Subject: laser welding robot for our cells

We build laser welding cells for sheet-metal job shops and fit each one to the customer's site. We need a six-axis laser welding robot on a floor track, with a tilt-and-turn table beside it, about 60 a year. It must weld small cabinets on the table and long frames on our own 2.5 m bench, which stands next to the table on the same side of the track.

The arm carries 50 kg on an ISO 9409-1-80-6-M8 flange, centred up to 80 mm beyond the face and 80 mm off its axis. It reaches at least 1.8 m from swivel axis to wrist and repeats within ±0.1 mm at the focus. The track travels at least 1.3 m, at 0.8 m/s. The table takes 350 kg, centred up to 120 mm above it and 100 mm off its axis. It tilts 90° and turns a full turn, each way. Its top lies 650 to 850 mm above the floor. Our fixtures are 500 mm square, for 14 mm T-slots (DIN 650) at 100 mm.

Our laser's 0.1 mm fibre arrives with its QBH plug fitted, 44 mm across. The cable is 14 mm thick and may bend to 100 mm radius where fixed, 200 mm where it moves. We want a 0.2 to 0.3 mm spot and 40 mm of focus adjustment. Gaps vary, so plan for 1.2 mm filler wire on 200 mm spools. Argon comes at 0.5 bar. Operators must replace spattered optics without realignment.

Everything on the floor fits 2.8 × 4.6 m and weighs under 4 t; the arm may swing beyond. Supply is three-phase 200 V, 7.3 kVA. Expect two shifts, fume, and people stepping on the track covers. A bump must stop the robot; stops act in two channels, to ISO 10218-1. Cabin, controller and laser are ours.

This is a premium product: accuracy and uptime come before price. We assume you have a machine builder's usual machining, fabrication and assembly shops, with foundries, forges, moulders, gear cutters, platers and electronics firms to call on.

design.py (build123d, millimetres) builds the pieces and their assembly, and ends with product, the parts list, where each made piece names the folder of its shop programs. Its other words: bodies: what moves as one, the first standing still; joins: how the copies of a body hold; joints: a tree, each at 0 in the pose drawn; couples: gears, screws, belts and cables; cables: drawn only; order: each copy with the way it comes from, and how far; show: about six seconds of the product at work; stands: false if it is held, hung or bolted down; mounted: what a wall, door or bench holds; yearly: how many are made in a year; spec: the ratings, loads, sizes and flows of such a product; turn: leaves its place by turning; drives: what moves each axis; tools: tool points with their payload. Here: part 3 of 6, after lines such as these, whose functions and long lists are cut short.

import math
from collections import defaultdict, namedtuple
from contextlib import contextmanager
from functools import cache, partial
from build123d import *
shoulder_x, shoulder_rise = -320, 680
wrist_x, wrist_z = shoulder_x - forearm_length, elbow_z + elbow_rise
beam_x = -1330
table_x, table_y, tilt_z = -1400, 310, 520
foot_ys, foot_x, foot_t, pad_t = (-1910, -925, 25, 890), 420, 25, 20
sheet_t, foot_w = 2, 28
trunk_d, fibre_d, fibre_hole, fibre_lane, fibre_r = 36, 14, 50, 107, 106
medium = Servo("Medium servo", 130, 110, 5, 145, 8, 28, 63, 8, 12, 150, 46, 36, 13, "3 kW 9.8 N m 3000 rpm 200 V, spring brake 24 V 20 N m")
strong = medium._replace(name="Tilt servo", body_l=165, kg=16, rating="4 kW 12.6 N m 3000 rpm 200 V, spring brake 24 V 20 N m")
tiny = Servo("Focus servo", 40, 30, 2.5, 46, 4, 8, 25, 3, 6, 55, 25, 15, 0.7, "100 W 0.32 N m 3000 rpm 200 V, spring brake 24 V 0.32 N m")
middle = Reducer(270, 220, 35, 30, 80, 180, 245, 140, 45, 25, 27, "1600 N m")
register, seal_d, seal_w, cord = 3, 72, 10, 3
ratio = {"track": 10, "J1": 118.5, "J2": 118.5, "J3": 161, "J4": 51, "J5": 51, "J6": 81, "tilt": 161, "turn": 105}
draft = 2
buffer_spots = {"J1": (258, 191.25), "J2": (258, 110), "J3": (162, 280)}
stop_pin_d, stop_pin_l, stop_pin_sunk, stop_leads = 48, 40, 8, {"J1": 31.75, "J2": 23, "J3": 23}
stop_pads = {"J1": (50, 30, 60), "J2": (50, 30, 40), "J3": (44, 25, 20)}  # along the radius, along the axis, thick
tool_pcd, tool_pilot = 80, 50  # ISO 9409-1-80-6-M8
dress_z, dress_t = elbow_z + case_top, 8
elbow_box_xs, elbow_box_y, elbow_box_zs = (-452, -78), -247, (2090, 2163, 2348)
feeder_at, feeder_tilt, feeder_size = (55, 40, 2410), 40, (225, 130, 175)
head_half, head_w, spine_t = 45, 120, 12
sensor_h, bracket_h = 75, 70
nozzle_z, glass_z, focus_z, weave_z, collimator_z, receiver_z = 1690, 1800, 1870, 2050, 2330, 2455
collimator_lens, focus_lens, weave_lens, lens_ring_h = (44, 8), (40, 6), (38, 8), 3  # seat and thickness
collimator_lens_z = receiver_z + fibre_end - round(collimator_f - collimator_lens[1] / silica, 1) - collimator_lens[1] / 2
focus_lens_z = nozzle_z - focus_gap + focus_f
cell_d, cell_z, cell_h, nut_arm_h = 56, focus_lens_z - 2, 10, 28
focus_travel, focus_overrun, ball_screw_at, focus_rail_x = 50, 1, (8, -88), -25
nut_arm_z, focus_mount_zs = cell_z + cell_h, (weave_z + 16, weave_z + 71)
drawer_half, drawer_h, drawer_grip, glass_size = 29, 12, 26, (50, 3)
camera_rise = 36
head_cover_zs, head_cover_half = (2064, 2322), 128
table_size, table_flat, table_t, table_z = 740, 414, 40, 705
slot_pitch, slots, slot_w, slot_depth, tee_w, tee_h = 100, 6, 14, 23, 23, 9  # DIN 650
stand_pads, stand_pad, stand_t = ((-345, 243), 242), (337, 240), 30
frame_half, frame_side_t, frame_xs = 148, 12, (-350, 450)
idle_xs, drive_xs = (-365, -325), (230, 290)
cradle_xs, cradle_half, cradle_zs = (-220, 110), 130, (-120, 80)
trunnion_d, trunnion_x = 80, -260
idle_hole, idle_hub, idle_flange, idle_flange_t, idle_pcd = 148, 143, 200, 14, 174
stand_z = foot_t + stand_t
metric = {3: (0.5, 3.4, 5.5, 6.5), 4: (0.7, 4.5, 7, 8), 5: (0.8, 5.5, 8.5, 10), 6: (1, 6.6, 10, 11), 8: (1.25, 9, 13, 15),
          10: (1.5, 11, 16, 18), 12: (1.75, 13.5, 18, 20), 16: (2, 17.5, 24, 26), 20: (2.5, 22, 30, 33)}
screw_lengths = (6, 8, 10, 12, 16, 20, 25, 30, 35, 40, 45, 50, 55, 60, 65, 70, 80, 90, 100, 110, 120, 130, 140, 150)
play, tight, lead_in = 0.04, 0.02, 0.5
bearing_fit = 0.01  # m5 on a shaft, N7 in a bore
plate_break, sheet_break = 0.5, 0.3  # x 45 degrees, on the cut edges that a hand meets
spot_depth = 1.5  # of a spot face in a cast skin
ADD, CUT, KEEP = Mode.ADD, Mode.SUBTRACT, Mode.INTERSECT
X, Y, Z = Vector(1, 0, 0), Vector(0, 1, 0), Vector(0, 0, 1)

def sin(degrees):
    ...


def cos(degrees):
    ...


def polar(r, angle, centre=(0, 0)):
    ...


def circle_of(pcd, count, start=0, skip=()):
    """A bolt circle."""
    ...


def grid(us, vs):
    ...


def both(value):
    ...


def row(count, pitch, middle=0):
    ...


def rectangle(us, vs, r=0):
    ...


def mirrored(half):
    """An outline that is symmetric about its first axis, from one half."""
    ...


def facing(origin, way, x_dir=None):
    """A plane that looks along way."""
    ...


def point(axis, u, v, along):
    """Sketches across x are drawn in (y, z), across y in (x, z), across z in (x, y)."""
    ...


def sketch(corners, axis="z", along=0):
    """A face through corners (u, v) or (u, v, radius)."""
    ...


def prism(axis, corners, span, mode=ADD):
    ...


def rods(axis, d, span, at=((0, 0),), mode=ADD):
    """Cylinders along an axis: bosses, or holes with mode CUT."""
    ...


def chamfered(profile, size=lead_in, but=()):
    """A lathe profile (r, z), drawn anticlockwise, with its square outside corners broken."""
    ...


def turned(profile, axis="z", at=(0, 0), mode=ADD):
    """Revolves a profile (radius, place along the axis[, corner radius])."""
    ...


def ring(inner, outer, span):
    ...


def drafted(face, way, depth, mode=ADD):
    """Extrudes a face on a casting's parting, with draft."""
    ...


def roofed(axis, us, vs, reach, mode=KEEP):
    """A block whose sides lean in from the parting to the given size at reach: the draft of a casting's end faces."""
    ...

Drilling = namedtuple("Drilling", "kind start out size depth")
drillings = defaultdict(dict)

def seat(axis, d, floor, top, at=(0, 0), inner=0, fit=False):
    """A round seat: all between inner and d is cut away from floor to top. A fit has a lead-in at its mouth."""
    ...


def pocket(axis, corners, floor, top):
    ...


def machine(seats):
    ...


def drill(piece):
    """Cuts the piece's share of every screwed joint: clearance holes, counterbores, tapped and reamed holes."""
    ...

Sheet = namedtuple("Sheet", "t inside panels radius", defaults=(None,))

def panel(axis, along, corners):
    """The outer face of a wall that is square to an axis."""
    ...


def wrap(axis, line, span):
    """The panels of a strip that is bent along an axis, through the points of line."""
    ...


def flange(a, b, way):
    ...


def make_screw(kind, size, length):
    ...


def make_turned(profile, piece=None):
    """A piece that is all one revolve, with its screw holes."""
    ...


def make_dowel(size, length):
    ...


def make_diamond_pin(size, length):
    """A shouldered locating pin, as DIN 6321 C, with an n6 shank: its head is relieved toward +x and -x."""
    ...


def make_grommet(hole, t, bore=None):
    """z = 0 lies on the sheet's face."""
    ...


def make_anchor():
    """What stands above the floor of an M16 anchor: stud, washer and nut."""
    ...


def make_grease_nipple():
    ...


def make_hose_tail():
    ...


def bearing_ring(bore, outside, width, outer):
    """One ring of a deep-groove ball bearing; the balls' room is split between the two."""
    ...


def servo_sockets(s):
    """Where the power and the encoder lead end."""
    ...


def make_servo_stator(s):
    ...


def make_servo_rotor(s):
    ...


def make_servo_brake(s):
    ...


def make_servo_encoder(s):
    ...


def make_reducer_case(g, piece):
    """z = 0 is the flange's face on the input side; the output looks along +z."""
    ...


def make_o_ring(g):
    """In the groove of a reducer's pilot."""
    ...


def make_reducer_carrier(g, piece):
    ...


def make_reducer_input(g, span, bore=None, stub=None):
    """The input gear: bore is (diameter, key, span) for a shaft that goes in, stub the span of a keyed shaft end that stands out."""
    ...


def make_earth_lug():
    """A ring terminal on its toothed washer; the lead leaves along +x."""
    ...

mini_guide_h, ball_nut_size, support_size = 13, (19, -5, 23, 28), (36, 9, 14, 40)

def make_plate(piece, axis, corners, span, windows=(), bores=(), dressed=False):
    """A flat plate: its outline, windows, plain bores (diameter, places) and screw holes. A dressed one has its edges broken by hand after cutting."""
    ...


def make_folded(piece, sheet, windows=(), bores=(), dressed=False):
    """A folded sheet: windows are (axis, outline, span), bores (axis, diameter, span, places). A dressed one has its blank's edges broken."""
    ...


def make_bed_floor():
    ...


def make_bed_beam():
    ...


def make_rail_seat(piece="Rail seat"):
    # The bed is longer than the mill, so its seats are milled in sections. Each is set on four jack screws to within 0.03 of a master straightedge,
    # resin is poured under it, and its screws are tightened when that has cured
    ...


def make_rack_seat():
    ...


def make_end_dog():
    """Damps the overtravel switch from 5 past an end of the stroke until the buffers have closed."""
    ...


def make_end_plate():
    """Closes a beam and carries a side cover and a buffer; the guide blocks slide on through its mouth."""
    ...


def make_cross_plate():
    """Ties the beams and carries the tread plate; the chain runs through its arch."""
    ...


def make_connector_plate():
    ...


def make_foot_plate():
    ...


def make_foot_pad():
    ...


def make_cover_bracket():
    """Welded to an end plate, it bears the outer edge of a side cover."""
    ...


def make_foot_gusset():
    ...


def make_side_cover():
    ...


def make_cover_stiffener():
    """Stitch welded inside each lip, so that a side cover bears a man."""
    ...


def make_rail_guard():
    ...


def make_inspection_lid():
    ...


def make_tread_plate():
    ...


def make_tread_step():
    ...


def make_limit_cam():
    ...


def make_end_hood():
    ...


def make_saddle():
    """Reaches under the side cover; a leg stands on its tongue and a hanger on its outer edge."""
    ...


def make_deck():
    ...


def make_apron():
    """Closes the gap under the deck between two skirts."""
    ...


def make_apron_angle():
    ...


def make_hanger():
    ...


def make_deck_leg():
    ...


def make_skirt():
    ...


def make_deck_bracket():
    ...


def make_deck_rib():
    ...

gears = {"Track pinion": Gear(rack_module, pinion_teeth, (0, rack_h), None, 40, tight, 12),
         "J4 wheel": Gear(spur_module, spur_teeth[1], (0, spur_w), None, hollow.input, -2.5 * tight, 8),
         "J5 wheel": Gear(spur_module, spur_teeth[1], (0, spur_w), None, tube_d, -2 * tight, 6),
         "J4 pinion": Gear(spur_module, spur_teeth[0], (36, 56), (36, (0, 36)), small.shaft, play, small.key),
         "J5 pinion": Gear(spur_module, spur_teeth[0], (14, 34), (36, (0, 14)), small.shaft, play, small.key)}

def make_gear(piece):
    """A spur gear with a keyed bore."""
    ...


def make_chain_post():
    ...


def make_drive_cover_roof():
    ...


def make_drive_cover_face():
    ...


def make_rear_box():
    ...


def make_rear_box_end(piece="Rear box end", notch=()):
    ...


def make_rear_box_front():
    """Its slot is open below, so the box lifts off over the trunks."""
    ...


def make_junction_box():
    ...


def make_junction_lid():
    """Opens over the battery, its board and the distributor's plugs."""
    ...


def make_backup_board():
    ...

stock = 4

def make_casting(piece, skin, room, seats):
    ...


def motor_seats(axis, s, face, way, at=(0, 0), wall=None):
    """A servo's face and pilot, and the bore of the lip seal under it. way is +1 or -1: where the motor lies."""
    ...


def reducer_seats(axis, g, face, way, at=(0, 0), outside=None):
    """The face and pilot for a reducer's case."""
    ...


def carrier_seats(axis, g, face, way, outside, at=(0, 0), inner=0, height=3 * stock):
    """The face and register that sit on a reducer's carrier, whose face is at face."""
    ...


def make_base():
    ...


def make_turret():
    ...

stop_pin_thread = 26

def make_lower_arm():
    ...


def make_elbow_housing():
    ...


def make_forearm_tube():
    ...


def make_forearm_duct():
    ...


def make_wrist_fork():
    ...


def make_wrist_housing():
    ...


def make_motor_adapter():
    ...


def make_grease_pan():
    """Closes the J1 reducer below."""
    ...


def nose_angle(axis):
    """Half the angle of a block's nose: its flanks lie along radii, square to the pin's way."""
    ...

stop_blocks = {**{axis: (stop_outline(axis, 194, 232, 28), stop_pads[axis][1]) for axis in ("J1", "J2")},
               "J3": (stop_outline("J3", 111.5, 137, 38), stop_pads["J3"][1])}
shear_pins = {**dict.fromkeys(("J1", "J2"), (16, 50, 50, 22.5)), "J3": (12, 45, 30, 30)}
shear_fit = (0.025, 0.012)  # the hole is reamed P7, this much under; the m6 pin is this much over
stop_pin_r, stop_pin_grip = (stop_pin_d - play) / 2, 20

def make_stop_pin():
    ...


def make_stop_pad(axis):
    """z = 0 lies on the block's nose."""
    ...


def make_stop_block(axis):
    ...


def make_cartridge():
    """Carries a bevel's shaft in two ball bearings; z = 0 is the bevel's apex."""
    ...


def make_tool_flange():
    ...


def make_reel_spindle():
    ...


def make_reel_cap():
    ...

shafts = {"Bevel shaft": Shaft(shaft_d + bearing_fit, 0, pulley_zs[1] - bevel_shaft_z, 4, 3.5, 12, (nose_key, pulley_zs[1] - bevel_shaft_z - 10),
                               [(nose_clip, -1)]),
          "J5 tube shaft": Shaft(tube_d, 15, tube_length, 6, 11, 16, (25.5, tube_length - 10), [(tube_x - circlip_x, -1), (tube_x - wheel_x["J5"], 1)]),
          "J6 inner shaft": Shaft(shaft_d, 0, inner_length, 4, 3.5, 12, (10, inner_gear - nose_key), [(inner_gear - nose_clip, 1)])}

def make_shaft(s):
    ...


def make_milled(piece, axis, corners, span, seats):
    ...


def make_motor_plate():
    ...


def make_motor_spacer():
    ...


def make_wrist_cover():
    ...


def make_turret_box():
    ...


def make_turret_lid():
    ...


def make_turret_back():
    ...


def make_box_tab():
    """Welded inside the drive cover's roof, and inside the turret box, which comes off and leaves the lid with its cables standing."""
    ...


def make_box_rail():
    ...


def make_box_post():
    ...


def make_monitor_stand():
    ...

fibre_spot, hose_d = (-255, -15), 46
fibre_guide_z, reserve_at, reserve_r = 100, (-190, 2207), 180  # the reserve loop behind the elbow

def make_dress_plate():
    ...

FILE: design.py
dress_top = dress_z + dress_t
low, knee, brow = (z - dress_top for z in elbow_box_zs)
elbow_box_span = tuple(x - shoulder_x for x in elbow_box_xs)
elbow_box_line = [(-112, sheet_t), (-170, sheet_t), (elbow_box_y, brow), (elbow_box_y, knee), (-165, low), (-112, low)]
elbow_box = Sheet(sheet_t, (0, -170, -150), [*(wrap("x", elbow_box_line, elbow_box_span)[k] for k in (2, 1, 0, 3, 4)),
                                             *(panel("x", x, [(-145, -22), *elbow_box_line[1:], (-112, -22)]) for x in elbow_box_span)])
low_hose_spot, elbow_lead_spot = (-170, -88), (-170, -173)


def make_elbow_box():
    return make_folded("Elbow box", elbow_box, bores=[("x", 60, (x - 3, x + 3), [spot])
                                                      for x, spot in zip(elbow_box_span, (low_hose_spot, elbow_lead_spot))], dressed=True)


feeder_foot = (130, 215)
feeder_bracket = Sheet(6, (200, 100, 50), [panel("y", feeder_at[1], [(feeder_foot[0], 0), (feeder_foot[1], 0), (feeder_foot[1], 24), (250, 24),
    (385, -115, 15), (480, -10, 15), (345, 110, 15), (240, 90), (feeder_foot[0], 40)]),
                                           flange((feeder_foot[0], feeder_at[1], 0), (feeder_foot[1], feeder_at[1], 0), Y * 70)])
feeder_xs, feeder_zs, wire_spot = both(feeder_size[0] / 2), both(feeder_size[2] / 2), (-65, 20)
feeder_box = Sheet(sheet_t, (0, -50, 0), [panel("y", -feeder_size[1], rectangle(feeder_xs, feeder_zs)),
                                          *(panel("z", z, rectangle(feeder_xs, (-feeder_size[1], -1))) for z in feeder_zs),
                                          panel("x", feeder_xs[1], rectangle((-feeder_size[1], -1), feeder_zs)),
                                          panel("x", feeder_xs[0], rectangle((-feeder_size[1], -108), feeder_zs))])
fibre_bracket = Sheet(4, (0, 0, 50), [wrap("y", line, both(42))[0] for line in (
    [(45, 4), (45, fibre_guide_z)], [(45, fibre_guide_z), (-38, fibre_guide_z)], [(45, 4), (95, 4)])])


def make_feeder_bracket():
    return make_folded("Feeder bracket", feeder_bracket)


def make_feeder_box():
    return make_folded("Feeder box", feeder_box, bores=[("x", 12, (feeder_xs[1] - 3, feeder_xs[1] + 1), [wire_spot])], dressed=True)


def make_fibre_bracket():
    return make_folded("Fibre bracket", fibre_bracket, bores=[("z", fibre_hole, (fibre_guide_z - 10, fibre_guide_z + 1), [(0, 0)])])


def make_fibre_guide():
    """The fibre and its two water hoses slide through it; their wrap is too thick to follow. z = 0 lies on the bracket."""
    r, inner = (fibre_hole + tight) / 2, 19
    return make_turned([(inner, -16, 4), (r - 1, -16), (r, -12), (r, 0), (r + 5, 0), (r + 5, 6), (inner, 6, 5)])


# ======================================================================== Welding head: its blocks stand on the beam's axis

spine_zs = (1900, 2450)
bracket_xs = (beam_x + head_half + spine_t - wrist_x, 55)
bracket_outline = [(bracket_xs[0], -45), (-70, -45, 40), (-20, -55, 20), (bracket_xs[1], -55, 40), (bracket_xs[1], 55, 40), (-20, 55, 20),
                   (-70, 45, 40), (bracket_xs[0], 45)]
bracket_seats = [pocket("z", rectangle((bracket_xs[0] + 30, -56), both(30), 12), 14, bracket_h), seat("z", tool_pilot, bracket_h - 7, bracket_h,
    fit=True)]
head_outline = rectangle(both(head_half), both(head_w / 2), 3)
focus_h, weave_h, collimator_h, glass_h = weave_z - focus_z, collimator_z - weave_z, receiver_z - collimator_z, focus_z - glass_z
# The beam's way through the head, and the seats of its optics
focus_seats = [seat("z", cell_d + 8, cell_z - focus_z - focus_travel / 2 - 2, focus_h), seat("z", 44, 82, 0),
               pocket("z", rectangle(both(13), (-75, -15), 10.5), nut_arm_z - focus_z - focus_travel / 2 - 5, focus_h)]
cube, weave_motor = 40, (72, 60)
weave_motor_room = 0.2  # the blocks seat on each other, and only the O-ring presses on the motor
weave_floor = weave_h - weave_motor[1] - weave_motor_room
weave_seats = [seat("z", weave_motor[0], weave_floor, weave_h, fit=True), seat("z", 36, weave_h / 2, weave_h),
               seat("z", 36, weave_h / 2 + 1, 0), pocket("z", rectangle(both(cube / 2 + 3.15), both(cube / 2 + 3.15), 5.5), cube + 12, 0),
               pocket("z", rectangle(both(6), (-head_w / 2 - 12, -25), 5.5), weave_h - weave_motor[1] / 2 - 6, weave_h),  # the motor's lead slides down it
               seat("x", 25, 0, -head_half, (0, camera_rise), fit=True)]
block_ring, groove_w, groove_depth = 56, 4.5, 2.3  # the O-ring that seals the beam's way on the weave motor's face
collimator_seats = [seat("z", collimator_lens[0], collimator_lens_z - collimator_z, collimator_h, fit=True),
                    seat("z", collimator_lens[0] - 4, collimator_lens_z - collimator_z + 1, 0),
                    seat("z", block_ring - 1 + 2 * groove_w, groove_depth, 0, inner=block_ring - 1)]
block_dowels, holder_dowels = [(-32, 45), (32, -45)], grid([0], both(38))
tie_spots, tie_grip = grid(both(36), both(27)), 68  # the screws that draw the blocks together
glass_half = 36
glass_outline = rectangle(both(glass_half), both(46), 8)
glass_seats = [pocket("z", rectangle((-glass_half - 20, drawer_half), both(drawer_half), 10.5), glass_h - drawer_h, glass_h),
               seat("z", 36, 20, glass_h), seat("z", 24, 22, 0, fit=True)]
drawer_t, glass_ledge = drawer_h - 0.2, 5
drawer_outline = [(-glass_half - drawer_grip, 0.1 - drawer_half, 4), (drawer_half, 0.1 - drawer_half, 11), (drawer_half, drawer_half - 0.1, 11),
                  (-glass_half - drawer_grip, drawer_half - 0.1, 4)]
drawer_seats = [seat("z", glass_size[0], glass_ledge, drawer_t, fit=True), seat("z", glass_size[0] - 6, 0, drawer_t),
                pocket("z", rectangle((4 - glass_half - drawer_grip, -head_half), both(18), 5.5), -0.5, drawer_t)]
cell_ledge, cell_bore = focus_lens_z - cell_z, focus_lens[0] / 2
cell_profile = chamfered([(cell_bore - 2, 0), (cell_d / 2, 0), (cell_d / 2, cell_h), (cell_bore, cell_h), (cell_bore, cell_ledge),
                          (cell_bore - 2, cell_ledge)])
nozzle_h = glass_z - nozzle_z
nozzle_tip = [(6, 0), (9.5, 35), (9.5, 40), (13, 42), (13, 92), (18, 96)]
nozzle_spigot = [(18, nozzle_h), (12 - play, nozzle_h), (12 - play, nozzle_h + 14 - lead_in), (12 - play - lead_in, nozzle_h + 14)]
nozzle_bore = [(8, nozzle_h + 14), (8, 46), (4.5, 43.9), (4.5, 0)]
nozzle_profile = nozzle_tip + nozzle_spigot + nozzle_bore
# The focus drive under the head's cover
cell_flat, cell_spigot = cell_d / 2 * sin(22.5) / cos(22.5), focus_lens_z + focus_lens[1] / 2 + lens_ring_h - nut_arm_z

nut_arm_ys, tongue = (-head_w / 2 - mini_guide_h, -100), 6
nut_arm_neck = [(cell_d / 2, cell_d / 2, cell_d / 2), (cell_d / 2, -cell_flat, cell_d / 2), (tongue, tongue - cell_d / 2 - cell_flat, 6),
                (tongue, nut_arm_ys[0], 5.2)]
nut_arm_outline = [*((-x, y, r) for x, y, r in nut_arm_neck), *((x, y, 2) for x, y in (
    (focus_rail_x - 13.5, nut_arm_ys[0]), (focus_rail_x - 13.5, nut_arm_ys[1]), (28, nut_arm_ys[1]), (28, nut_arm_ys[0]))), *nut_arm_neck[::-1]]
nut_fork = ball_nut_size[0] / 2 + 0.1
nut_arm_seats = [seat("z", cell_d + 10, 10, nut_arm_h), seat("z", 2 * cell_bore - 4, cell_spigot, nut_arm_h),
                 pocket("z", rectangle(row(2, 2 * nut_fork, ball_screw_at[0]), (nut_arm_ys[1] - 12, ball_screw_at[1] + nut_fork), 9), cell_spigot - 0.5,
                        nut_arm_h),
                 seat("z", 230, 0, cell_spigot, inner=2 * cell_bore - play)]
focus_cover_half, focus_cover_h, focus_cover_depth = 43, 136, 52  # keeps the fume from the screw and the lens
focus_mount_h = focus_mount_zs[1] - focus_mount_zs[0]
focus_mount_outline = rectangle(both(focus_cover_half), (-head_w / 2 - focus_cover_depth, -head_w / 2), 2)
focus_mount_seats = [seat("z", tiny.pilot, 0, focus_mount_h, ball_screw_at, fit=True)]
focus_cover_outline = rectangle(both(focus_cover_half), (-focus_cover_h, 0), 2)
focus_cover_seats = [pocket("y", rectangle((3 - focus_cover_half, 30), (14 - focus_cover_h, 16), 8), 4 - focus_cover_depth, 0)]
wire_y, wire_z = 85, 1937
wire_slide_h, wire_tip_l = 17, 20
wire_clamp_half = wire_y - head_w / 2 - wire_slide_h
wire_clamp_outline = rectangle(both(20), both(wire_clamp_half), 2)
wire_guide = dict(d=8, wall=2.5, top=1960, straight=134, angle=32, r=40, tip=111)  # aims at the focus, and its tip ends 18 short of it


def make_head_bracket():
    return make_milled("Head bracket", "z", bracket_outline, (0, bracket_h), bracket_seats)


def make_head_spine():
    return make_milled("Head spine", "x", rectangle(both(head_w / 2), (0, spine_zs[1] - spine_zs[0])), (0, spine_t), [])


def make_focus_block():
    return make_milled("Focus block", "z", head_outline, (0, focus_h), focus_seats)


def make_weave_block():
    return make_milled("Weave block", "z", head_outline, (0, weave_h), weave_seats)


def make_collimator_block():
    return make_milled("Collimator block", "z", head_outline, (0, collimator_h), collimator_seats)


def make_glass_holder():
    return make_milled("Glass holder", "z", glass_outline, (0, glass_h), glass_seats)


def make_glass_drawer():
    return make_milled("Glass drawer", "z", drawer_outline, (0, drawer_t), drawer_seats)


def make_lens_cell():
    return make_turned(cell_profile, "Lens cell")


def make_nozzle():
    return make_turned(nozzle_profile)


def make_nut_arm():
    return make_milled("Nut arm", "z", nut_arm_outline, (cell_spigot, nut_arm_h), nut_arm_seats)


def make_focus_mount():
    return make_milled("Focus mount", "z", focus_mount_outline, (0, focus_mount_h), focus_mount_seats)


def make_focus_cover():
    return make_milled("Focus cover", "y", focus_cover_outline, (-focus_cover_depth, 0), focus_cover_seats)


def make_wire_clamp():
    return make_milled("Wire clamp", "z", wire_clamp_outline, both(12), [])


def make_wire_guide():
    """A copper pipe that hangs from z = 0 and leans toward the nozzle."""
    g = wire_guide
    with BuildPart() as guide:
        with BuildLine(Plane.YZ) as path:
            down = Line((0, 0), (0, -g["straight"]))
            bend = JernArc(down @ 1, down % 1, g["r"], -g["angle"])
            Line(bend @ 1, bend @ 1 + (bend % 1) * g["tip"])
        with BuildSketch():
            Circle(g["d"] / 2)
            Circle(g["d"] / 2 - g["wall"], mode=CUT)
        sweep(path=path.line)
        drill("Wire guide")
    return guide.part


cover_front, head_cover_h = -head_half - sheet_t, head_cover_zs[1] - head_cover_zs[0]
cover_sides = ((-head_cover_half, 52), (head_cover_half, 34))  # where each side lies, and how far back it reaches
head_cover = Sheet(sheet_t, (0, 0, 100), [panel("x", cover_front, rectangle(both(head_cover_half), (0, head_cover_h))),
                                          *(panel("y", y, rectangle((cover_front, back), (0, head_cover_h))) for y, back in cover_sides),
                                          *(flange((cover_front + 6, y, head_cover_h), (back, y, head_cover_h), -Y * y / 2)
                                            for y, back in cover_sides)])
bulge_ys, bulge_zs, bulge_x = (-118, 24), (2, 175), cover_front - 46
camera_hood = Sheet(sheet_t, (cover_front, -40, 80), [panel("x", bulge_x, rectangle(bulge_ys, bulge_zs)),
                                                      *(panel("y", y, rectangle((bulge_x, cover_front), bulge_zs)) for y in bulge_ys),
                                                      *(panel("z", z, rectangle((bulge_x, cover_front), bulge_ys)) for z in bulge_zs)])
hose_bracket = Sheet(3, (0, -30, 40), [panel("y", 0, rectangle(both(36), (0, 85))), panel("z", 85, rectangle(both(36), (-100, 0)))])

loom_cover = Sheet(sheet_t, (0, -95, 50), [panel("x", -38, rectangle((-124, -72), (0, 103))), panel("y", -124, rectangle((-38, 45), (0, 103)))])
loom_spot, loom_top_y, loom_hole, loom_slot = (20, -95), -100, 44, 28


def make_head_cover():
    """Open behind the whole camera hood, and slotted to the loom's hole: it slides on over the camera and the leads when these are plugged in."""
    top, window = (head_cover_h - 3, head_cover_h + 1), rectangle((bulge_ys[0] + 6, bulge_ys[1] - 6), (-10, bulge_zs[1] - 6), 3)
    slot = rectangle((loom_spot[0], cover_sides[0][1] + 1), row(2, loom_slot, loom_spot[1]))
    return make_folded("Head cover", head_cover, [("x", window, (cover_front - 1, cover_front + 3)), ("z", slot, top)], [("z", loom_hole, top, [loom_spot])],
                       dressed=True)


def make_camera_hood():
    return make_folded("Camera hood", camera_hood)


def make_loom_cover():
    return make_folded("Loom cover", loom_cover)


def make_hose_bracket():
    return make_folded("Hose bracket", hose_bracket, bores=[("z", hose_d + 2, (80, 86), [(0, loom_top_y + head_w / 2)])])


pull_feeder_at = (155, 2470)


def make_feeder_arm():
    return make_plate("Feeder arm", "x", [(15, 12, 5), (75, 12, 10), (190, 110, 10), (190, 175, 8), (122, 175, 8), (115, 110, 10), (60, 70, 10),
                                          (15, 70, 5)], (-6, 0))


# ======================================================================== Positioner: x = 0 is the table's axis

def make_stand_pad():
    return make_plate("Stand pad", "z", rectangle(both(stand_pad[0] / 2), both(stand_pad[1] / 2), 25), (0, foot_t),
                      bores=[(18, grid(both(140), [92]))])


stand_wing, push_block, push_gap = (118, 325), (20, 50), 10


def make_push_block():
    """Its screw shifts the stand on its pad until the table is square to the track."""
    return make_plate("Push block", "x", rectangle(both(push_block[1] / 2), (0, stand_t)), (0, push_block[0]))


def make_stand_plate():
    half, reach = stand_wing
    wings = [(x + side * half, y, 15) for x in stand_pads[0] for side, y in ((-1, 178), (-1, reach), (1, reach), (1, 178))]
    return make_plate("Stand plate", "z", mirrored([(-500, 178, 10), *wings, (470, 178, 10)]), (0, stand_t), dressed=True)


tilt_h = tilt_z - stand_z


def upright_outline(inset=0):
    r = frame_half - inset
    return [(-r, -tilt_h), (r, -tilt_h), (r, r, r), (-r, r, r)]


tilt_motor_x = drive_xs[0] + middle.back + register + 22
idle_bearing = (trunnion_d, 125, 22)
cable_way = (0, 100 - tilt_z)
# Bearing, reducer and motor seats
idle_bore_r, idle_floor = (idle_bearing[1] - bearing_fit) / 2, idle_bearing[2] + 2  # the reducer locates the cradle, so this ring has room to find its place
bearing_housing_profile = chamfered([(idle_bore_r, -idle_flange_t), (idle_flange / 2, -idle_flange_t), (idle_flange / 2, 0), (idle_hub / 2, 0),
                                     (idle_hub / 2, idle_floor + 6),
                                     (58, idle_floor + 6), (58, idle_floor), (idle_bore_r, idle_floor)])
drive_seats = [seat("x", middle.pilot, drive_xs[0] + middle.back + register, drive_xs[0], fit=True), *motor_seats("x", strong, tilt_motor_x, 1,
    wall=22)[1:],
               seat("x", 50, drive_xs[1], drive_xs[0], cable_way)]


def make_idle_upright():
    outline, top = upright_outline(), cable_way[1] + 35
    return make_plate("Idle upright", "x", [outline[0], (-35, -tilt_h), (-35, top, 30), (35, top, 30), (35, -tilt_h), *outline[1:]], idle_xs,
                      bores=[(idle_hole, [(0, 0)])])


def make_bearing_housing():
    """Floats in the idle upright until the trunnion has lined it up with the tilt reducer."""
    return make_turned(bearing_housing_profile, "Bearing housing")


def make_drive_upright():
    return make_milled("Drive upright", "x", upright_outline(), drive_xs, drive_seats)


frame_side_top = -40
plug_hatch = (65, -280)  # half its width, and its sill: room for a hand on the plug


def make_frame_side():
    a, b, floor = idle_xs[1] + 30, drive_xs[0] - 10, 175 - tilt_z
    return make_plate("Frame side", "y", [(frame_xs[0], -tilt_h), (frame_xs[1], -tilt_h), (frame_xs[1], frame_side_top), (b, frame_side_top),
                                          (b, floor, 190), (a, floor, 190),
                                          (a, frame_side_top), (frame_xs[0], frame_side_top)], both(frame_side_t / 2), dressed=True)


def make_frame_floor():
    return make_plate("Frame floor", "z", rectangle((idle_xs[1], drive_xs[0]), both(frame_half)), (0, frame_side_t), bores=[(50, [(0, 0)])])


def make_frame_end():
    """The tilt reducer's screws are driven through its window and the holes round that. Below, the window runs on round the servo's power plug."""
    half, low = plug_hatch
    side = [(half, low, 15), (half, -100, 8), (100, -100, 20), (100, 100, 20)]
    return make_plate("Frame end", "x", upright_outline(), (-frame_side_t, 0), [[*side, *((-p[0], *p[1:]) for p in reversed(side))]],
                      [(70, [cable_way]), (18, circle_of(middle.case_pcd, 12, 15, (1, 4, 7, 8, 9, 10)))])


def make_plug_lid():
    """Closes the window below the motor's cover."""
    half, low = plug_hatch
    return make_plate("Plug lid", "x", rectangle(both(half + 22), (low - 12, tilt_cover_line[-1][1] - 1), 5), (0, sheet_t))


def make_frame_gusset():
    return make_plate("Frame gusset", "x", [(0, 0), (110, 0), (110, 10), (10, 110), (0, 110)], both(7.5))


def arch(half, t, bottom, span):
    """A hood that is rolled over an upright."""
    return Sheet(t, (sum(span) / 2, 0, 0), [wrap("x", line, span)[0] for line in ([(-half, half), (half, half)], *([(y, half), (y, bottom)]
        for y in both(half)))], half - t - 3)


frame_hood = arch(frame_half + 4, 4, frame_side_top, (drive_xs[0], frame_xs[1]))


def make_frame_hood():
    return make_folded("Frame hood", frame_hood)


idle_hood_xs, idle_hood_half, idle_hood_wall, idle_hood_bevel = (-500, frame_xs[0] - 1), 153, 7, (45, 22)
idle_hood_lap = frame_half + 0.1
idle_hood_seats = [pocket("x", [(-idle_hood_lap, -tilt_h - 20, 12), (idle_hood_lap, -tilt_h - 20, 12), (idle_hood_lap, idle_hood_lap, idle_hood_lap),
                                (-idle_hood_lap, idle_hood_lap, idle_hood_lap)], idle_xs[0] - 1, idle_hood_xs[1])]


def idle_hood_form(inset=0, past=0):
    """The hood's outside, or with inset its inside: a round top and a bevelled end. past runs it on below and beyond the rim, where the parting lies."""
    (end, rim), (run, drop), lean = idle_hood_xs, idle_hood_bevel, sin(draft) / cos(draft)
    half, low = idle_hood_half - inset, 1 - tilt_h - past
    knee = half - (rim - end - run) * lean
    side = [(end + inset, knee - drop + inset / 4, 14 - inset), (end + run + inset / 4, knee, 30 - inset), (rim, half),
            *([(rim + past, half - past * lean)] if past else [])]
    with BuildPart() as form:
        revolve(sketch([(end + inset, 0), *side, (rim + past, 0)]), Axis.X, 180)
        prism("z", mirrored(side), (low, 0))
        prism("y", [(end, low - 1), (end, low + (rim - end) * lean), (rim, low), (rim + 50, low + 50 * lean), (rim + 50, low - 1)], both(half + 1), CUT)
    return form.part


def make_idle_hood():
    """A shell that is open below and toward the upright, over whose edge it laps."""
    return make_casting("Idle hood", idle_hood_form(), idle_hood_form(idle_hood_wall, 30), idle_hood_seats)


tilt_cover_line, tilt_cover_half = [(0, 120), (235, 120), (235, -105), (190, -150), (0, -150)], 115
tilt_cover_wall = [(sheet_t, 120), *tilt_cover_line[1:4], (sheet_t, -150)]
tilt_cover_feet = [flange((sheet_t, y, -130), (sheet_t, y, 30), Y * math.copysign(foot_w, y)) for y in both(tilt_cover_half)]
tilt_cover = Sheet(sheet_t, (100, 0, 0), [*(wrap("y", tilt_cover_line, (-tilt_cover_half, tilt_cover_half - sheet_t))[k] for k in (1, 2, 3)),
                                          panel("y", -tilt_cover_half, tilt_cover_wall), tilt_cover_feet[0]])
tilt_lid = Sheet(sheet_t, (100, 0, 0), [panel("y", tilt_cover_half, tilt_cover_wall), tilt_cover_feet[1],
                                        panel("z", 120, rectangle((sheet_t, tilt_cover_line[1][0] - sheet_t),
                                            (sheet_t - tilt_cover_half, tilt_cover_half)))])


def make_tilt_motor_cover():
    return make_folded("Tilt motor cover", tilt_cover)


def make_tilt_motor_lid():
    return make_folded("Tilt motor lid", tilt_lid)


tilt_carrier_x = drive_xs[0] - middle.length
turn_motor_z = cradle_zs[1] - middle.back - register - middle.wall


@cache
def cradle_skin():
    with BuildPart() as skin:
        side = sketch(rectangle((cradle_xs[0] - 2, cradle_xs[1] + 2), (cradle_zs[0] - 5.8, 66), 22), "y")
        drafted(side, Y, cradle_half)
        drafted(side, -Y, cradle_half)
        turned([(0, 20), (125, 20), (142, 45), (142, 100), (0, 100)])
        turned([(0, 95), (104, 95), (104, 170), (0, 170)], "x")
        turned([(0, -280), (57, -280), (62, -212), (0, -212)], "x")
        roofed("y", (trunnion_x - register - 0.8, tilt_carrier_x + register + 0.8), (-200, cradle_zs[1] + 3), both(143))
    return skin.part


@cache
def cradle_room(past=14):
    """Open below; the parting is y = 0."""
    def plan(front):
        return [(front, -100, 25), (94, -100, 25), (98, 0), (94, 100, 25), (front, 100, 25), (front - 4, 0)]
    with BuildPart() as room:
        prism("z", plan(-186), (cradle_zs[0] - past, turn_motor_z - stock))
        rods("z", middle.pilot - 8, (cradle_zs[1] - middle.back - register, cradle_zs[1] + past))
        rods("z", seal_d - 16, (0, cradle_zs[1]))
    return room.part


cradle_seats = [*reducer_seats("z", middle, cradle_zs[1], 1, outside=290),
                pocket("z", rectangle((cradle_xs[0] - 15, 125), both(cradle_half + 14), 12), cradle_zs[0], cradle_zs[0] - 3 * stock),
                pocket("z", rectangle(both(medium.square / 2 + 5), both(medium.square / 2 + 5), 12), turn_motor_z, turn_motor_z - 2 * stock),
                *motor_seats("z", medium, turn_motor_z, -1, wall=middle.wall)[1:], *carrier_seats("x", middle, tilt_carrier_x, 1, 232),
                seat("x", 140, trunnion_x - register, trunnion_x - register - 3 * stock), seat("x", trunnion_d, trunnion_x, trunnion_x - register,
                    fit=True), seat("x", 30, cradle_xs[0] + 40, trunnion_x)]


def make_cradle():
    return make_casting("Cradle", cradle_skin(), cradle_room(), cradle_seats)


trunnion_l = trunnion_x - idle_xs[0]
trunnion_r, relief_w, relief_depth = (trunnion_d + bearing_fit) / 2, 3, 0.5
trunnion_profile = chamfered([(15, 0), ((trunnion_d - play) / 2, 0), ((trunnion_d - play) / 2, trunnion_l - 30), (trunnion_r, trunnion_l - 29.9),
                              (trunnion_r, trunnion_l), (46, trunnion_l), (46, trunnion_l + 8), (15, trunnion_l + 8)])
trunnion_relief = rectangle((trunnion_r - relief_depth, trunnion_r + 1), (trunnion_l - relief_w, trunnion_l))  # lets the bearing seat on the head
disc_t = table_z - tilt_z - cradle_zs[1] - middle.length
disc_recess = 13
disc_profile = chamfered([(0, 0), (middle.output / 2, 0), (middle.output / 2, -register), (195, -register), (195, disc_t), (84, disc_t),
                          (84, disc_t - disc_recess), (0, disc_t - disc_recess)])


def make_trunnion():
    with BuildPart() as trunnion:
        turned(trunnion_profile)
        turned(trunnion_relief, mode=CUT)
        drill("Trunnion")
    return trunnion.part


def make_table_disc():
    """Its closed middle keeps spatter out of the turn reducer, and the grease in."""
    return make_turned(disc_profile, "Table disc")


table_outline = [(x * a, y * b) for x, y, a, b in [(*s, *p) for s, order in (((1, 1), 1), ((-1, 1), -1), ((-1, -1), 1), ((1, -1), -1))
                                                   for p in [(table_size / 2, table_flat / 2), (table_flat / 2, table_size / 2)][::order]]]
table_seats = [seat("z", 60, 0, table_t, fit=True)]  # centres a fixture


def make_table():
    floor = table_t - slot_depth
    flank = [(tee_w / 2, floor), (tee_w / 2, floor + tee_h), (slot_w / 2, floor + tee_h), (slot_w / 2, table_t)]
    tee = [*flank, *((-u, z) for u, z in reversed(flank))]
    with BuildPart() as table:
        prism("z", table_outline, (0, table_t))
        for axis, at in grid("xy", row(slots, slot_pitch)):
            prism(axis, [(at + u, z) for u, z in tee], both(table_size), CUT)
        rim = [edge for face in table.faces() if not face.normal_at().Z and face.bounding_box().min.Z < 1 for edge in face.edges()]
        chamfer(list(dict.fromkeys([*rim, *table.edges().group_by(Axis.Z)[-1]])), plate_break)
        machine(table_seats)
        drill("Table")
    return table.part


def tray(xs, ys, depth, lip=0):
    """A box that hangs under z = 0, open at the top; with lip, it has two flanges to screw through."""
    top = -sheet_t * bool(lip)
    return Sheet(sheet_t, (sum(xs) / 2, 0, -depth / 2), [
        panel("z", -depth, rectangle(xs, ys)), *(panel("y", y, rectangle(xs, (-depth, top))) for y in ys),
        *(panel("x", x, rectangle(ys, (-depth, top))) for x in xs),
        *(flange((xs[0] + 8, y, top), (xs[1] - 8, y, top), Y * math.copysign(lip, y)) for y in ys if lip)])


cradle_tray, turn_cover = tray((-200, 100), both(101), 45, 25), tray((-112, 78), both(78), 70)


def make_cradle_tray():
    return make_folded("Cradle tray", cradle_tray, [("z", rectangle((-106, 72), both(72), 6), (-46, -42))])


def make_turn_motor_cover():
    return make_folded("Turn motor cover", turn_cover)


# ======================================================================== The pieces, and the order in which they go together

pieces, makers, places = {}, {}, defaultdict(list)
bodies, joins, order, mounted = defaultdict(list), [], [], []
open_steps = [order]
red, dark, black, silver = "#d8261c paint", "#303236 paint", "#17181a paint", "#d4d6d8 paint"
steel, sheet_steel, aluminium, bright = "mild steel S235", "steel DC01", "aluminium 6061-T6", "steel"
cast_metals = ("cast iron", "ductile iron", "aluminium A356")


def made(material, finish, **named):
    """Registers made pieces: Bed_floor=make_bed_floor is the piece "Bed floor"."""
    for key, make in named.items():
        name = key.replace("_", " ")
        makers[name], pieces[name] = make, {"folder": key.lower(), "material": material, "finish": finish}


def bought(name, what, make, grams=None, finish=bright, **words):
    makers[name], pieces[name] = make, {"bought": what, **({"finish": finish, "grams": round(grams, 1 if grams < 2 else None)} if grams else {}),
                                        **words}
    return name


def copy_of(name, body, place):
    places[name].append(place)
    bodies[body].append(copy := f"{name}-{len(places[name])}")
    return copy


def place_of(copy):
    name, _, number = copy.rpartition("-")
    return places[name][int(number) - 1]


def step(copies, way=None, travel=None, **words):
    if "path" in words:
        words["path"] = [[round(c, 4) for c in leg] for leg in words["path"]]
    open_steps[-1].append({"put": list(copies), **({"from": [round(c, 6) for c in way], "travel": travel} if way else {}), **words})


def fit(name, body, place, way=None, travel=None, **held):
    """Puts one copy in. held names what it is joined to: weld=[...], press=[...]."""
    copy = copy_of(name, body, place)
    step([copy], way, travel)
    joins.extend([copy, other, kind] for kind, others in held.items() for other in others)
    return copy


@contextmanager
def group(name, way=None, travel=None, **words):
    """What is built on the bench first, and then put in as one."""
    open_steps.append([])
    yield
    steps = open_steps.pop()
    name = f"{name} {sum(len(p) for p in places.values())}"
    open_steps[-1].append({"group": name, "steps": steps})
    step(["@" + name], way, travel, **words)


def along(place, way=Z):
    return Plane(place).from_local_coords(way) - place.position


def at(origin, way=Z, x_dir=None):
    return Location(facing(origin, way, x_dir))


def holes(copy, kind, size, axis, start, end, spots, frame=Location()):
    """Notes holes in a copy's piece, from start to end along an axis of frame."""
    plane, local = Plane(frame), Plane(place_of(copy))
    for spot in spots:
        a, b = (local.to_local_coords(plane.from_local_coords(point(axis, *spot, c))) for c in (start, end))
        hole = Drilling(kind, tuple(round(c, 4) for c in a), tuple(round(c, 6) for c in (a - b).normalized()), size, round(abs(start - end), 4))
        drillings[copy.rpartition("-")[0]].setdefault((kind, size, *(round(c, 1) for c in (a + b) / 2)), hole)


by_size = None  # the small screws of covers and brackets are one stock article for each size


def screws(name, size, body, axis, joint, head, spots, through, into, frame=Location(), sunk=0, bite=1.2, kind="ISO4762", thread=None, lift=0,
           then=None):
    """A screwed joint: the thread begins at joint, the heads bear at head, sunk into the first of through. then gives, for a screw's spot, its way on out of a narrow place."""
    out, grip = math.copysign(1, head - joint), abs(head - joint)
    length = next(n for n in screw_lengths if n >= grip + bite * size - 1e-6)
    name = name or f"{'Button' if kind == 'ISO7380' else 'Cap'} screw M{size}x{length}"
    name = bought(name + ", thread lock" * (grip < size), f"{kind} M{size}x{length}", partial(make_screw, kind, size, length))
    for copy in through:
        holes(copy, "clear", metric[size][1], axis, head, joint, spots, frame)
    if sunk:
        holes(through[0], "sink", metric[size][3], axis, head + out * sunk, head, spots, frame)
    if into:
        holes(into, "tap", size, axis, joint, joint - out * (thread or math.ceil(length - grip + 1.5 * metric[size][0])), spots, frame)
    way = point(axis, 0, 0, out)
    copies, travel = [copy_of(name, body, frame * at(point(axis, *spot, head), way)) for spot in spots], length + sunk + 5 + lift
    if not then:
        return step(copies, along(frame, way), travel)
    for copy, spot in zip(copies, spots):
        step([copy], path=[along(frame, leg) for leg in (way * travel, *then(point(axis, *spot, 0)))])


def outward(spot):
    return [spot.normalized() * 150]


def dowels(size, length, body, axis, joint, out, spots, into, frame, deep=None, pilot=False):
    """Pins that are pressed half way in, and stand out toward out. The second of a pair is a diamond pin, and so is one beside a pilot."""
    way, first = point(axis, 0, 0, out), (0, 0) if pilot else spots[0]
    for k, spot in enumerate(spots, pilot):
        holes(into, "ream", size - 4 * k, axis, joint, joint - out * (deep or length / 2), [spot], frame)
        if k:
            name = bought(f"Diamond pin {size}", f"shouldered diamond locating pin {size} g6, shank {size - 4} n6",
                          partial(make_diamond_pin, size, length), 0.0036 * size * size * length)
        else:
            name = bought(f"Dowel {size}", f"ISO2338 {size}x{length}", partial(make_dowel, size, length))
        toward = point(axis, *first, 0) - point(axis, *spot, 0) if k else None
        fit(name, body, frame * at(point(axis, *spot, joint - out * length / 2), way, toward), along(frame, way), length, press=[into])


def set_screw(size, length, body, hub, spot, way, wall, lift=0, name=None):
    """Holds a hub on its shaft: spot lies on the shaft and way points away from it, both in the hub's own frame."""
    name = bought(name or f"Set screw M{size}x{length}, thread lock", f"ISO4026 M{size}x{length}", partial(make_screw, "ISO4026", size, length))
    place = place_of(hub) * at(spot, way)
    holes(hub, "tap", size, "z", wall, -0.5, [(0, 0)], place)
    fit(name, body, place * Pos(0, 0, length), along(place), wall + 1 + lift)


earth_ends = {}


def earth(name, body, into, place, thread=None):
    """An earth lead's lug, under a screw of its own on bare metal."""
    fit(bought("Earth lug", "ring terminal M6 for 6 mm2, with toothed washer", make_earth_lug, 5, "tin"), body, place, along(place), 20)
    screws("Earth screw", 6, body, "z", 0, 2, [(0, 0)], [], into, place, thread=thread)
    earth_ends[name] = (*(place * Pos(22, 0, 4)).position, *along(place, -X))


def bearing_spacer(bore, outside, length, body, place, way, travel=45):
    """Bears on an inner ring only."""
    name = bought(f"Spacer {bore}x{length:g}", f"ground bearing spacer {bore} x {outside} x {length:g}",
                  partial(make_turned, ring(bore + 0.1, outside, (0, length))), 0.006 * length * (outside ** 2 - bore ** 2))
    fit(name, body, place, way, length + travel)


def grommet(hole, body, place, t=sheet_t):
    name = bought(f"Grommet {hole}", f"rubber grommet for a {hole} mm hole in {t} mm sheet", partial(make_grommet, hole, t), hole / 6, "black rubber",
                  material="rubber")
    fit(name, body, place, along(place), 10)


def fibre_grommet(body, place, t=sheet_t):
    """The hole passes the fibre's plug, and the grommet is laid round the fibre afterwards."""
    name = bought(f"Fibre grommet {t}", f"slit rubber grommet for a {fibre_d} mm cable and a {fibre_hole} mm hole in {t} mm sheet",
                  partial(make_grommet, fibre_hole, t, fibre_d + 1), 10, "black rubber", material="rubber")
    fit(name, body, place, along(place), 12)


def clinch_nuts(body, sheet, axis, inside, outside, spots, frame):
    way = point(axis, 0, 0, inside - outside).normalized()
    holes(sheet, "clear", 5.4, axis, inside, outside, spots, frame)
    bought("Clinch nut", "CLINCH M4", partial(make_turned, [(2, -0.9), (2.7, -0.9), (2.7, 0), (3.95, 0), (3.95, 2), (2, 2)]))
    for spot in spots:
        fit("Clinch nut", body, frame * at(point(axis, *spot, inside), way), along(frame, way), 10, press=[sheet])


def unit(parts, way, travel):
    """Puts in the parts of one bought unit: (piece, body, place) each."""
    copies = [copy_of(*part) for part in parts]
    step(copies, way, travel)
    return copies


def bearing(number, sizes, outer_body, inner_body, place, way, travel=40):
    stocked = number in (6801, 6805, 6901)
    what = f"BEARING {number}" if stocked else f"deep groove ball bearing {number}-2RS, {sizes[0]} x {sizes[1]} x {sizes[2]}"
    names = [bought(f"Bearing {number} {side} ring", what, partial(bearing_ring, *sizes, side == "outer"),
                    None if stocked else share * sizes[2] * (sizes[1] ** 2 - sizes[0] ** 2))
             for side, share in (("outer", 0.0028), ("inner", 0.0014))]
    return unit([(names[0], outer_body, place), (names[1], inner_body, place)], way, travel)


joints, couples, drives, sockets = [], [], [], {}


def joint(name, on, moves, origin, axis, span=None, kind="hinge", **words):
    joints.append({"name": name, "type": kind, "on": on, "moves": moves, "at": [round(c, 3) for c in origin], "axis": [round(c, 6) for c in axis],
                   **({"range": list(span)} if span else {}), **words})


def servo_parts(s, body, rotor_body, place, spin=0):
    sockets[rotor_body.split()[0]] = [(*(place * Pos(*spot)).position, *along(place, Y)) for spot in servo_sockets(s)]
    what = f"AC servo motor {s.rating}, multi-turn absolute encoder"
    return [(bought(f"{s.name} {part}", what, partial(make, s), 1000 * s.kg * share, finish), on, place * Rot(Z=spin * (part == "rotor")))
            for part, make, share, finish, on in (("stator", make_servo_stator, 0.6, black, body), ("rotor", make_servo_rotor, 0.24, bright,
                rotor_body),
                                                  ("brake", make_servo_brake, 0.14, black, body),
                                                  ("encoder", make_servo_encoder, 0.02, "#3a3c40 plastic", body))]


def servo_screws(s, body, place, stator, into, spacer=(), extra=0, lift=0):
    screws(f"{s.name} {'long ' * bool(extra)}screw", s.screw, body, "z", extra, -s.flange_t, circle_of(s.pcd, 4, 45), [stator, *spacer], into, place,
           lift=lift)


def servo(s, name, body, place, into, lift=0):
    """A servo's keyed shaft slides into an input gear, which its reducer keeps in place."""
    stator, rotor, *_ = unit(servo_parts(s, body, f"{name} rotor", place), along(place, -Z), s.shaft_l + 20 + lift)
    servo_screws(s, body, place, stator, into, lift=lift)
    joint(f"{name} rotor", body, f"{name} rotor", place.position, along(place))
    return [stator, rotor]


def reducer(g, name, case_body, carrier_body, input_body, place, way, make_input, finish=red, turn=Location()):
    what = f"cycloidal reducer {ratio[name]}:1, {g.rating}, with main bearings and lip seal"
    title = name[0].upper() + name[1:]
    case = bought(f"{title} reducer case", what, partial(make_reducer_case, g, f"{title} reducer case"), 330 * g.kg, finish)
    carrier = bought(f"{title} reducer carrier", what, partial(make_reducer_carrier, g, f"{title} reducer carrier"), 655 * g.kg)
    gear = bought(f"{title} input gear", what, make_input, 0.006 * g.input ** 2 * g.length)
    seal = [(bought(f"{title} reducer O-ring", what, partial(make_o_ring, g), g.pilot / 36, "black rubber", material="rubber NBR"), case_body,
             place)] if g.back else []
    return unit([(case, case_body, place), (carrier, carrier_body, place), (gear, input_body, place * turn), *seal], way, g.back + g.length + 20)[:3]


def motor_input(g, s):
    """The input gear of a reducer whose motor stands behind its case."""
    face = -g.back - register - g.wall
    return partial(make_reducer_input, g, (face + s.pilot_h + 2, g.length / 2), (s.shaft, s.key, (face, face + s.shaft_l + 1)))


def lip_seal(shaft, body, place, into, bore=seal_d, w=seal_w):
    """Drawn free: the lip stands 0.3 into the shaft, the case 0.1 into its bore."""
    r, case = shaft / 2, bore / 2 + 0.1
    name = bought(f"Lip seal {shaft}", f"radial shaft seal {shaft} x {bore} x {w} NBR", partial(make_turned, [
        (r + 0.5, 0), (case, 0), (case, w), (case - 2, w), (case - 2, 2), (r + 3, 2), (r + 2, 0.7 * w), (r + 0.5, 0.7 * w), (r - 0.3, 0.55 * w),
        (r + 0.5, 0.3 * w)]), bore * w / 16, "black rubber", material="rubber NBR")
    fit(name, body, place, along(place, -Z), 40, press=[into])


def geared(name, drive, factor, gear, carrier):
    couples.append({"follows": name, "drive": drive, "ratio": factor, "between": [gear, carrier], "unit": True})


def drive(name, by, rated, peak, speed, **words):
    drives.append({"joint": name, "by": by, "rated": rated, "peak": peak, "speed": speed, "brake": True, **words})


def grease_ports(body, copy, face, through, spots, frame, nipple=True):
    """A nipple, and plugs to vent by, in the wall of a grease room. The room's flanges go together with flange sealant.
    A nipple seals in its taper thread; a plug seals under its head, so in a casting it has a spot face."""
    way, cast = point("y", 0, 0, face - through).normalized(), pieces[copy.rpartition("-")[0]].get("material") in cast_metals
    for k, spot in enumerate(spots):
        name, floor = "Grease nipple" if nipple and not k else "Grease plug", face
        if cast and name == "Grease plug":
            floor = face - way.Y * spot_depth
            holes(copy, "sink", metric[8][3], "y", face + way.Y * spot_depth, floor, [spot], frame)
        holes(copy, "tap", 8, "y", floor, through, [spot], frame)
        fit(name, body, frame * at(point("y", *spot, floor), way), along(frame, way), 25)


def zero_marks(frame, way, *marks):
    """A reamed hole on each side of a joint, for a two-pin gauge that goes in only at zero: (copy, place in frame) each."""
    for copy, spot in marks:
        holes(copy, "ream", 4, "z", 0.5, -4, [(0, 0)], frame * at(spot, way))


def padded_stop(axis, body, frame, angle, side, case, pcd):
    """A stop block with its pad on one side. A round pin takes the blow, and a diamond pin keeps the block from turning about it."""
    place, (length, w, h), (d, pin_l, diamond_l, spread) = frame * Rot(Z=angle), stop_pads[axis], shear_pins[axis]
    name = bought(f"{axis} stop pad", f"polyurethane buffer block 95 Shore A, {length} x {w} x {h}, on a steel plate with M8 stud", partial(make_stop_pad, axis),
                  0.0016 * length * w * h, "#7a5a22 plastic", threads=[{"male": True, "d": 8, "pitch": 1.25, "from": [0, 0, 0], "to": [0, 0, -10]}])
    flank = place * Rot(Z=side * nose_angle(axis)) * at((buffer_spots[axis][0], 0, w / 2), Y * side)
    first, second = (polar(pcd / 2, a) for a in both(spread))
    dowels(d, diamond_l, body, "z", 0, 1, [(0, second[1] - first[1])], case, place * Pos(*first), pilot=True)
    with group(f"{axis} stop", along(place), 40):
        stop = fit(f"{axis} stop", body, place)
        holes(stop, "tap", 8, "z", 0, -12, [(0, 0)], flank)
        fit(name, body, flank, along(flank), 15)
    holes(stop, "ream", d, "z", w, 0, [second], place)
    holes(stop, "ream", d - shear_fit[0], "z", w, 0, [first], place)
    holes(case, "ream", d - shear_fit[0], "z", 0, w - pin_l - 1, [first], place)
    name = bought(f"Shear pin {d}", f"hardened dowel pin ISO 8734 {d} m6 x {pin_l}", partial(make_dowel, d + shear_fit[1], pin_l), 0.0062 * d * d * pin_l)
    fit(name, body, place * Pos(*first, w - pin_l), along(place), pin_l + 5, press=[stop, case])
    return stop, place


def stop_pin(body, into, place):
    """place lies on the floor of the pin's seat."""
    fit("Stop pin", body, place, along(place), 20)
    screws("Stop pin screw", 20, body, "z", 0, stop_pin_grip, [(0, 0)], [], into, place, thread=stop_pin_thread, lift=stop_pin_l - stop_pin_grip)


made("structural steel S355", dark, End_plate=make_end_plate)
made("structural steel S355", red, **{f"{axis}_stop": partial(make_stop_block, axis) for axis in stop_blocks})
made(steel, "#45474b paint", Side_cover=make_side_cover, Cover_stiffener=make_cover_stiffener)

made(steel, dark, Bed_floor=make_bed_floor, Bed_beam=make_bed_beam, Rail_seat=make_rail_seat, Rack_seat=make_rack_seat, Cross_plate=make_cross_plate,
     Connector_plate=make_connector_plate, Foot_plate=make_foot_plate, Foot_pad=make_foot_pad, Foot_gusset=make_foot_gusset, Limit_cam=make_limit_cam,
     Stand_pad=make_stand_pad, Stand_plate=make_stand_plate, Idle_upright=make_idle_upright, Drive_upright=make_drive_upright,
     Frame_side=make_frame_side,
     Frame_floor=make_frame_floor, Frame_end=make_frame_end, Frame_gusset=make_frame_gusset, Frame_hood=make_frame_hood,
     Cover_bracket=make_cover_bracket, Push_block=make_push_block)
made(steel, "zinc steel", End_dog=make_end_dog)
made(sheet_steel, "#45474b paint", Tread_plate=make_tread_plate, Tread_step=make_tread_step, Rail_guard=make_rail_guard, End_hood=make_end_hood)
made(sheet_steel, dark, Tilt_motor_cover=make_tilt_motor_cover, Tilt_motor_lid=make_tilt_motor_lid, Plug_lid=make_plug_lid)
made("aluminium A356", dark, Idle_hood=make_idle_hood)
made("stainless steel 304", "stainless steel", Inspection_lid=make_inspection_lid, Fibre_bracket=make_fibre_bracket, Hose_bracket=make_hose_bracket,
     Apron_angle=make_apron_angle)
made(steel, red, Saddle=make_saddle, Deck=make_deck, Hanger=make_hanger, Deck_leg=make_deck_leg, Skirt=make_skirt, Deck_rib=make_deck_rib,
     Deck_bracket=make_deck_bracket, Chain_post=make_chain_post,
     Box_rail=make_box_rail, Box_post=make_box_post, Box_tab=make_box_tab, Monitor_stand=make_monitor_stand, Dress_plate=make_dress_plate,
     Feeder_bracket=make_feeder_bracket, Table_disc=make_table_disc, Apron=make_apron)
made(sheet_steel, red, Drive_cover_roof=make_drive_cover_roof, Drive_cover_face=make_drive_cover_face, Rear_box=make_rear_box,
     Rear_box_end=make_rear_box_end, Rear_box_front=make_rear_box_front, Junction_lid=make_junction_lid,
     Junction_box=make_junction_box, Turret_box=make_turret_box, Turret_lid=make_turret_lid, Turret_back=make_turret_back, Elbow_box=make_elbow_box,
     Feeder_box=make_feeder_box,
     Cradle_tray=make_cradle_tray, Turn_motor_cover=make_turn_motor_cover)
made("cast iron", red, Base=make_base, Cradle=make_cradle)
made("ductile iron", red, Turret=make_turret, Lower_arm=make_lower_arm)
made("aluminium A356", red, Elbow_housing=make_elbow_housing, Forearm_tube=make_forearm_tube, Wrist_fork=make_wrist_fork,
     Wrist_housing=make_wrist_housing)
made(aluminium, red, Motor_plate=make_motor_plate, Motor_spacer=make_motor_spacer, Wrist_cover=make_wrist_cover)
made("steel C45", "blackened steel", Motor_adapter=make_motor_adapter, Cartridge=make_cartridge, Tool_flange=make_tool_flange, Trunnion=make_trunnion,
     Bearing_housing=make_bearing_housing, Stop_pin=make_stop_pin)
made("case-hardening steel 16MnCr5", bright, **{name.replace(" ", "_"): partial(make_gear, name) for name in gears})
made("hardened shaft steel", bright, J5_tube_shaft=partial(make_shaft, shafts["J5 tube shaft"]),
     J6_inner_shaft=partial(make_shaft, shafts["J6 inner shaft"]))
made("steel C45", bright, Bevel_shaft=partial(make_shaft, shafts["Bevel shaft"]))
made(steel, "#8b8a86 steel", Table=make_table)
made(aluminium, "aluminium", Grease_pan=make_grease_pan, Reel_spindle=make_reel_spindle, Reel_cap=make_reel_cap, Head_bracket=make_head_bracket, Head_spine=make_head_spine,
     Focus_block=make_focus_block,
     Weave_block=make_weave_block, Collimator_block=make_collimator_block, Glass_holder=make_glass_holder, Nut_arm=make_nut_arm,
     Focus_mount=make_focus_mount, Focus_cover=make_focus_cover, Glass_drawer=make_glass_drawer, Feeder_arm=make_feeder_arm)
made("aluminium 6063-T6", "aluminium", Forearm_duct=make_forearm_duct)
made("aluminium 5052-H32", "#e2e3e1 paint", Head_cover=make_head_cover, Camera_hood=make_camera_hood, Loom_cover=make_loom_cover)
made("brass C360", "brass", Lens_cell=make_lens_cell, Wire_clamp=make_wire_clamp)
made("copper", "nickel", Nozzle=make_nozzle)
made("copper", "copper", Wire_guide=make_wire_guide)
made("FR4", "green", Backup_board=make_backup_board)

bought("Floor anchor", "wedge anchor M16 x 140 with nut and washer", make_anchor, 130, "zinc steel")
bought("Grease nipple", "grease nipple DIN 71412 A M8", make_grease_nipple, 5, "zinc steel",
       threads=[{"male": True, "d": 8, "pitch": 1.25, "from": [0, 0, 0], "to": [0, 0, -6]}])
bought("Grease plug", "ISO4762 M8x10", partial(make_screw, "ISO4762", 8, 10))
bought("Hose tail", "hose tail M8 for 8 mm grease hose", make_hose_tail, 9, "brass",
       threads=[{"male": True, "d": 8, "pitch": 1.25, "from": [0, 0, 0], "to": [0, 0, -7]}])


def anchors(plate, spots):
    copies = [copy_of("Floor anchor", "bed", place_of(plate) * Pos(*spot)) for spot in spots]
    step(copies, Z, 70)
    mounted.extend([plate, *copies])
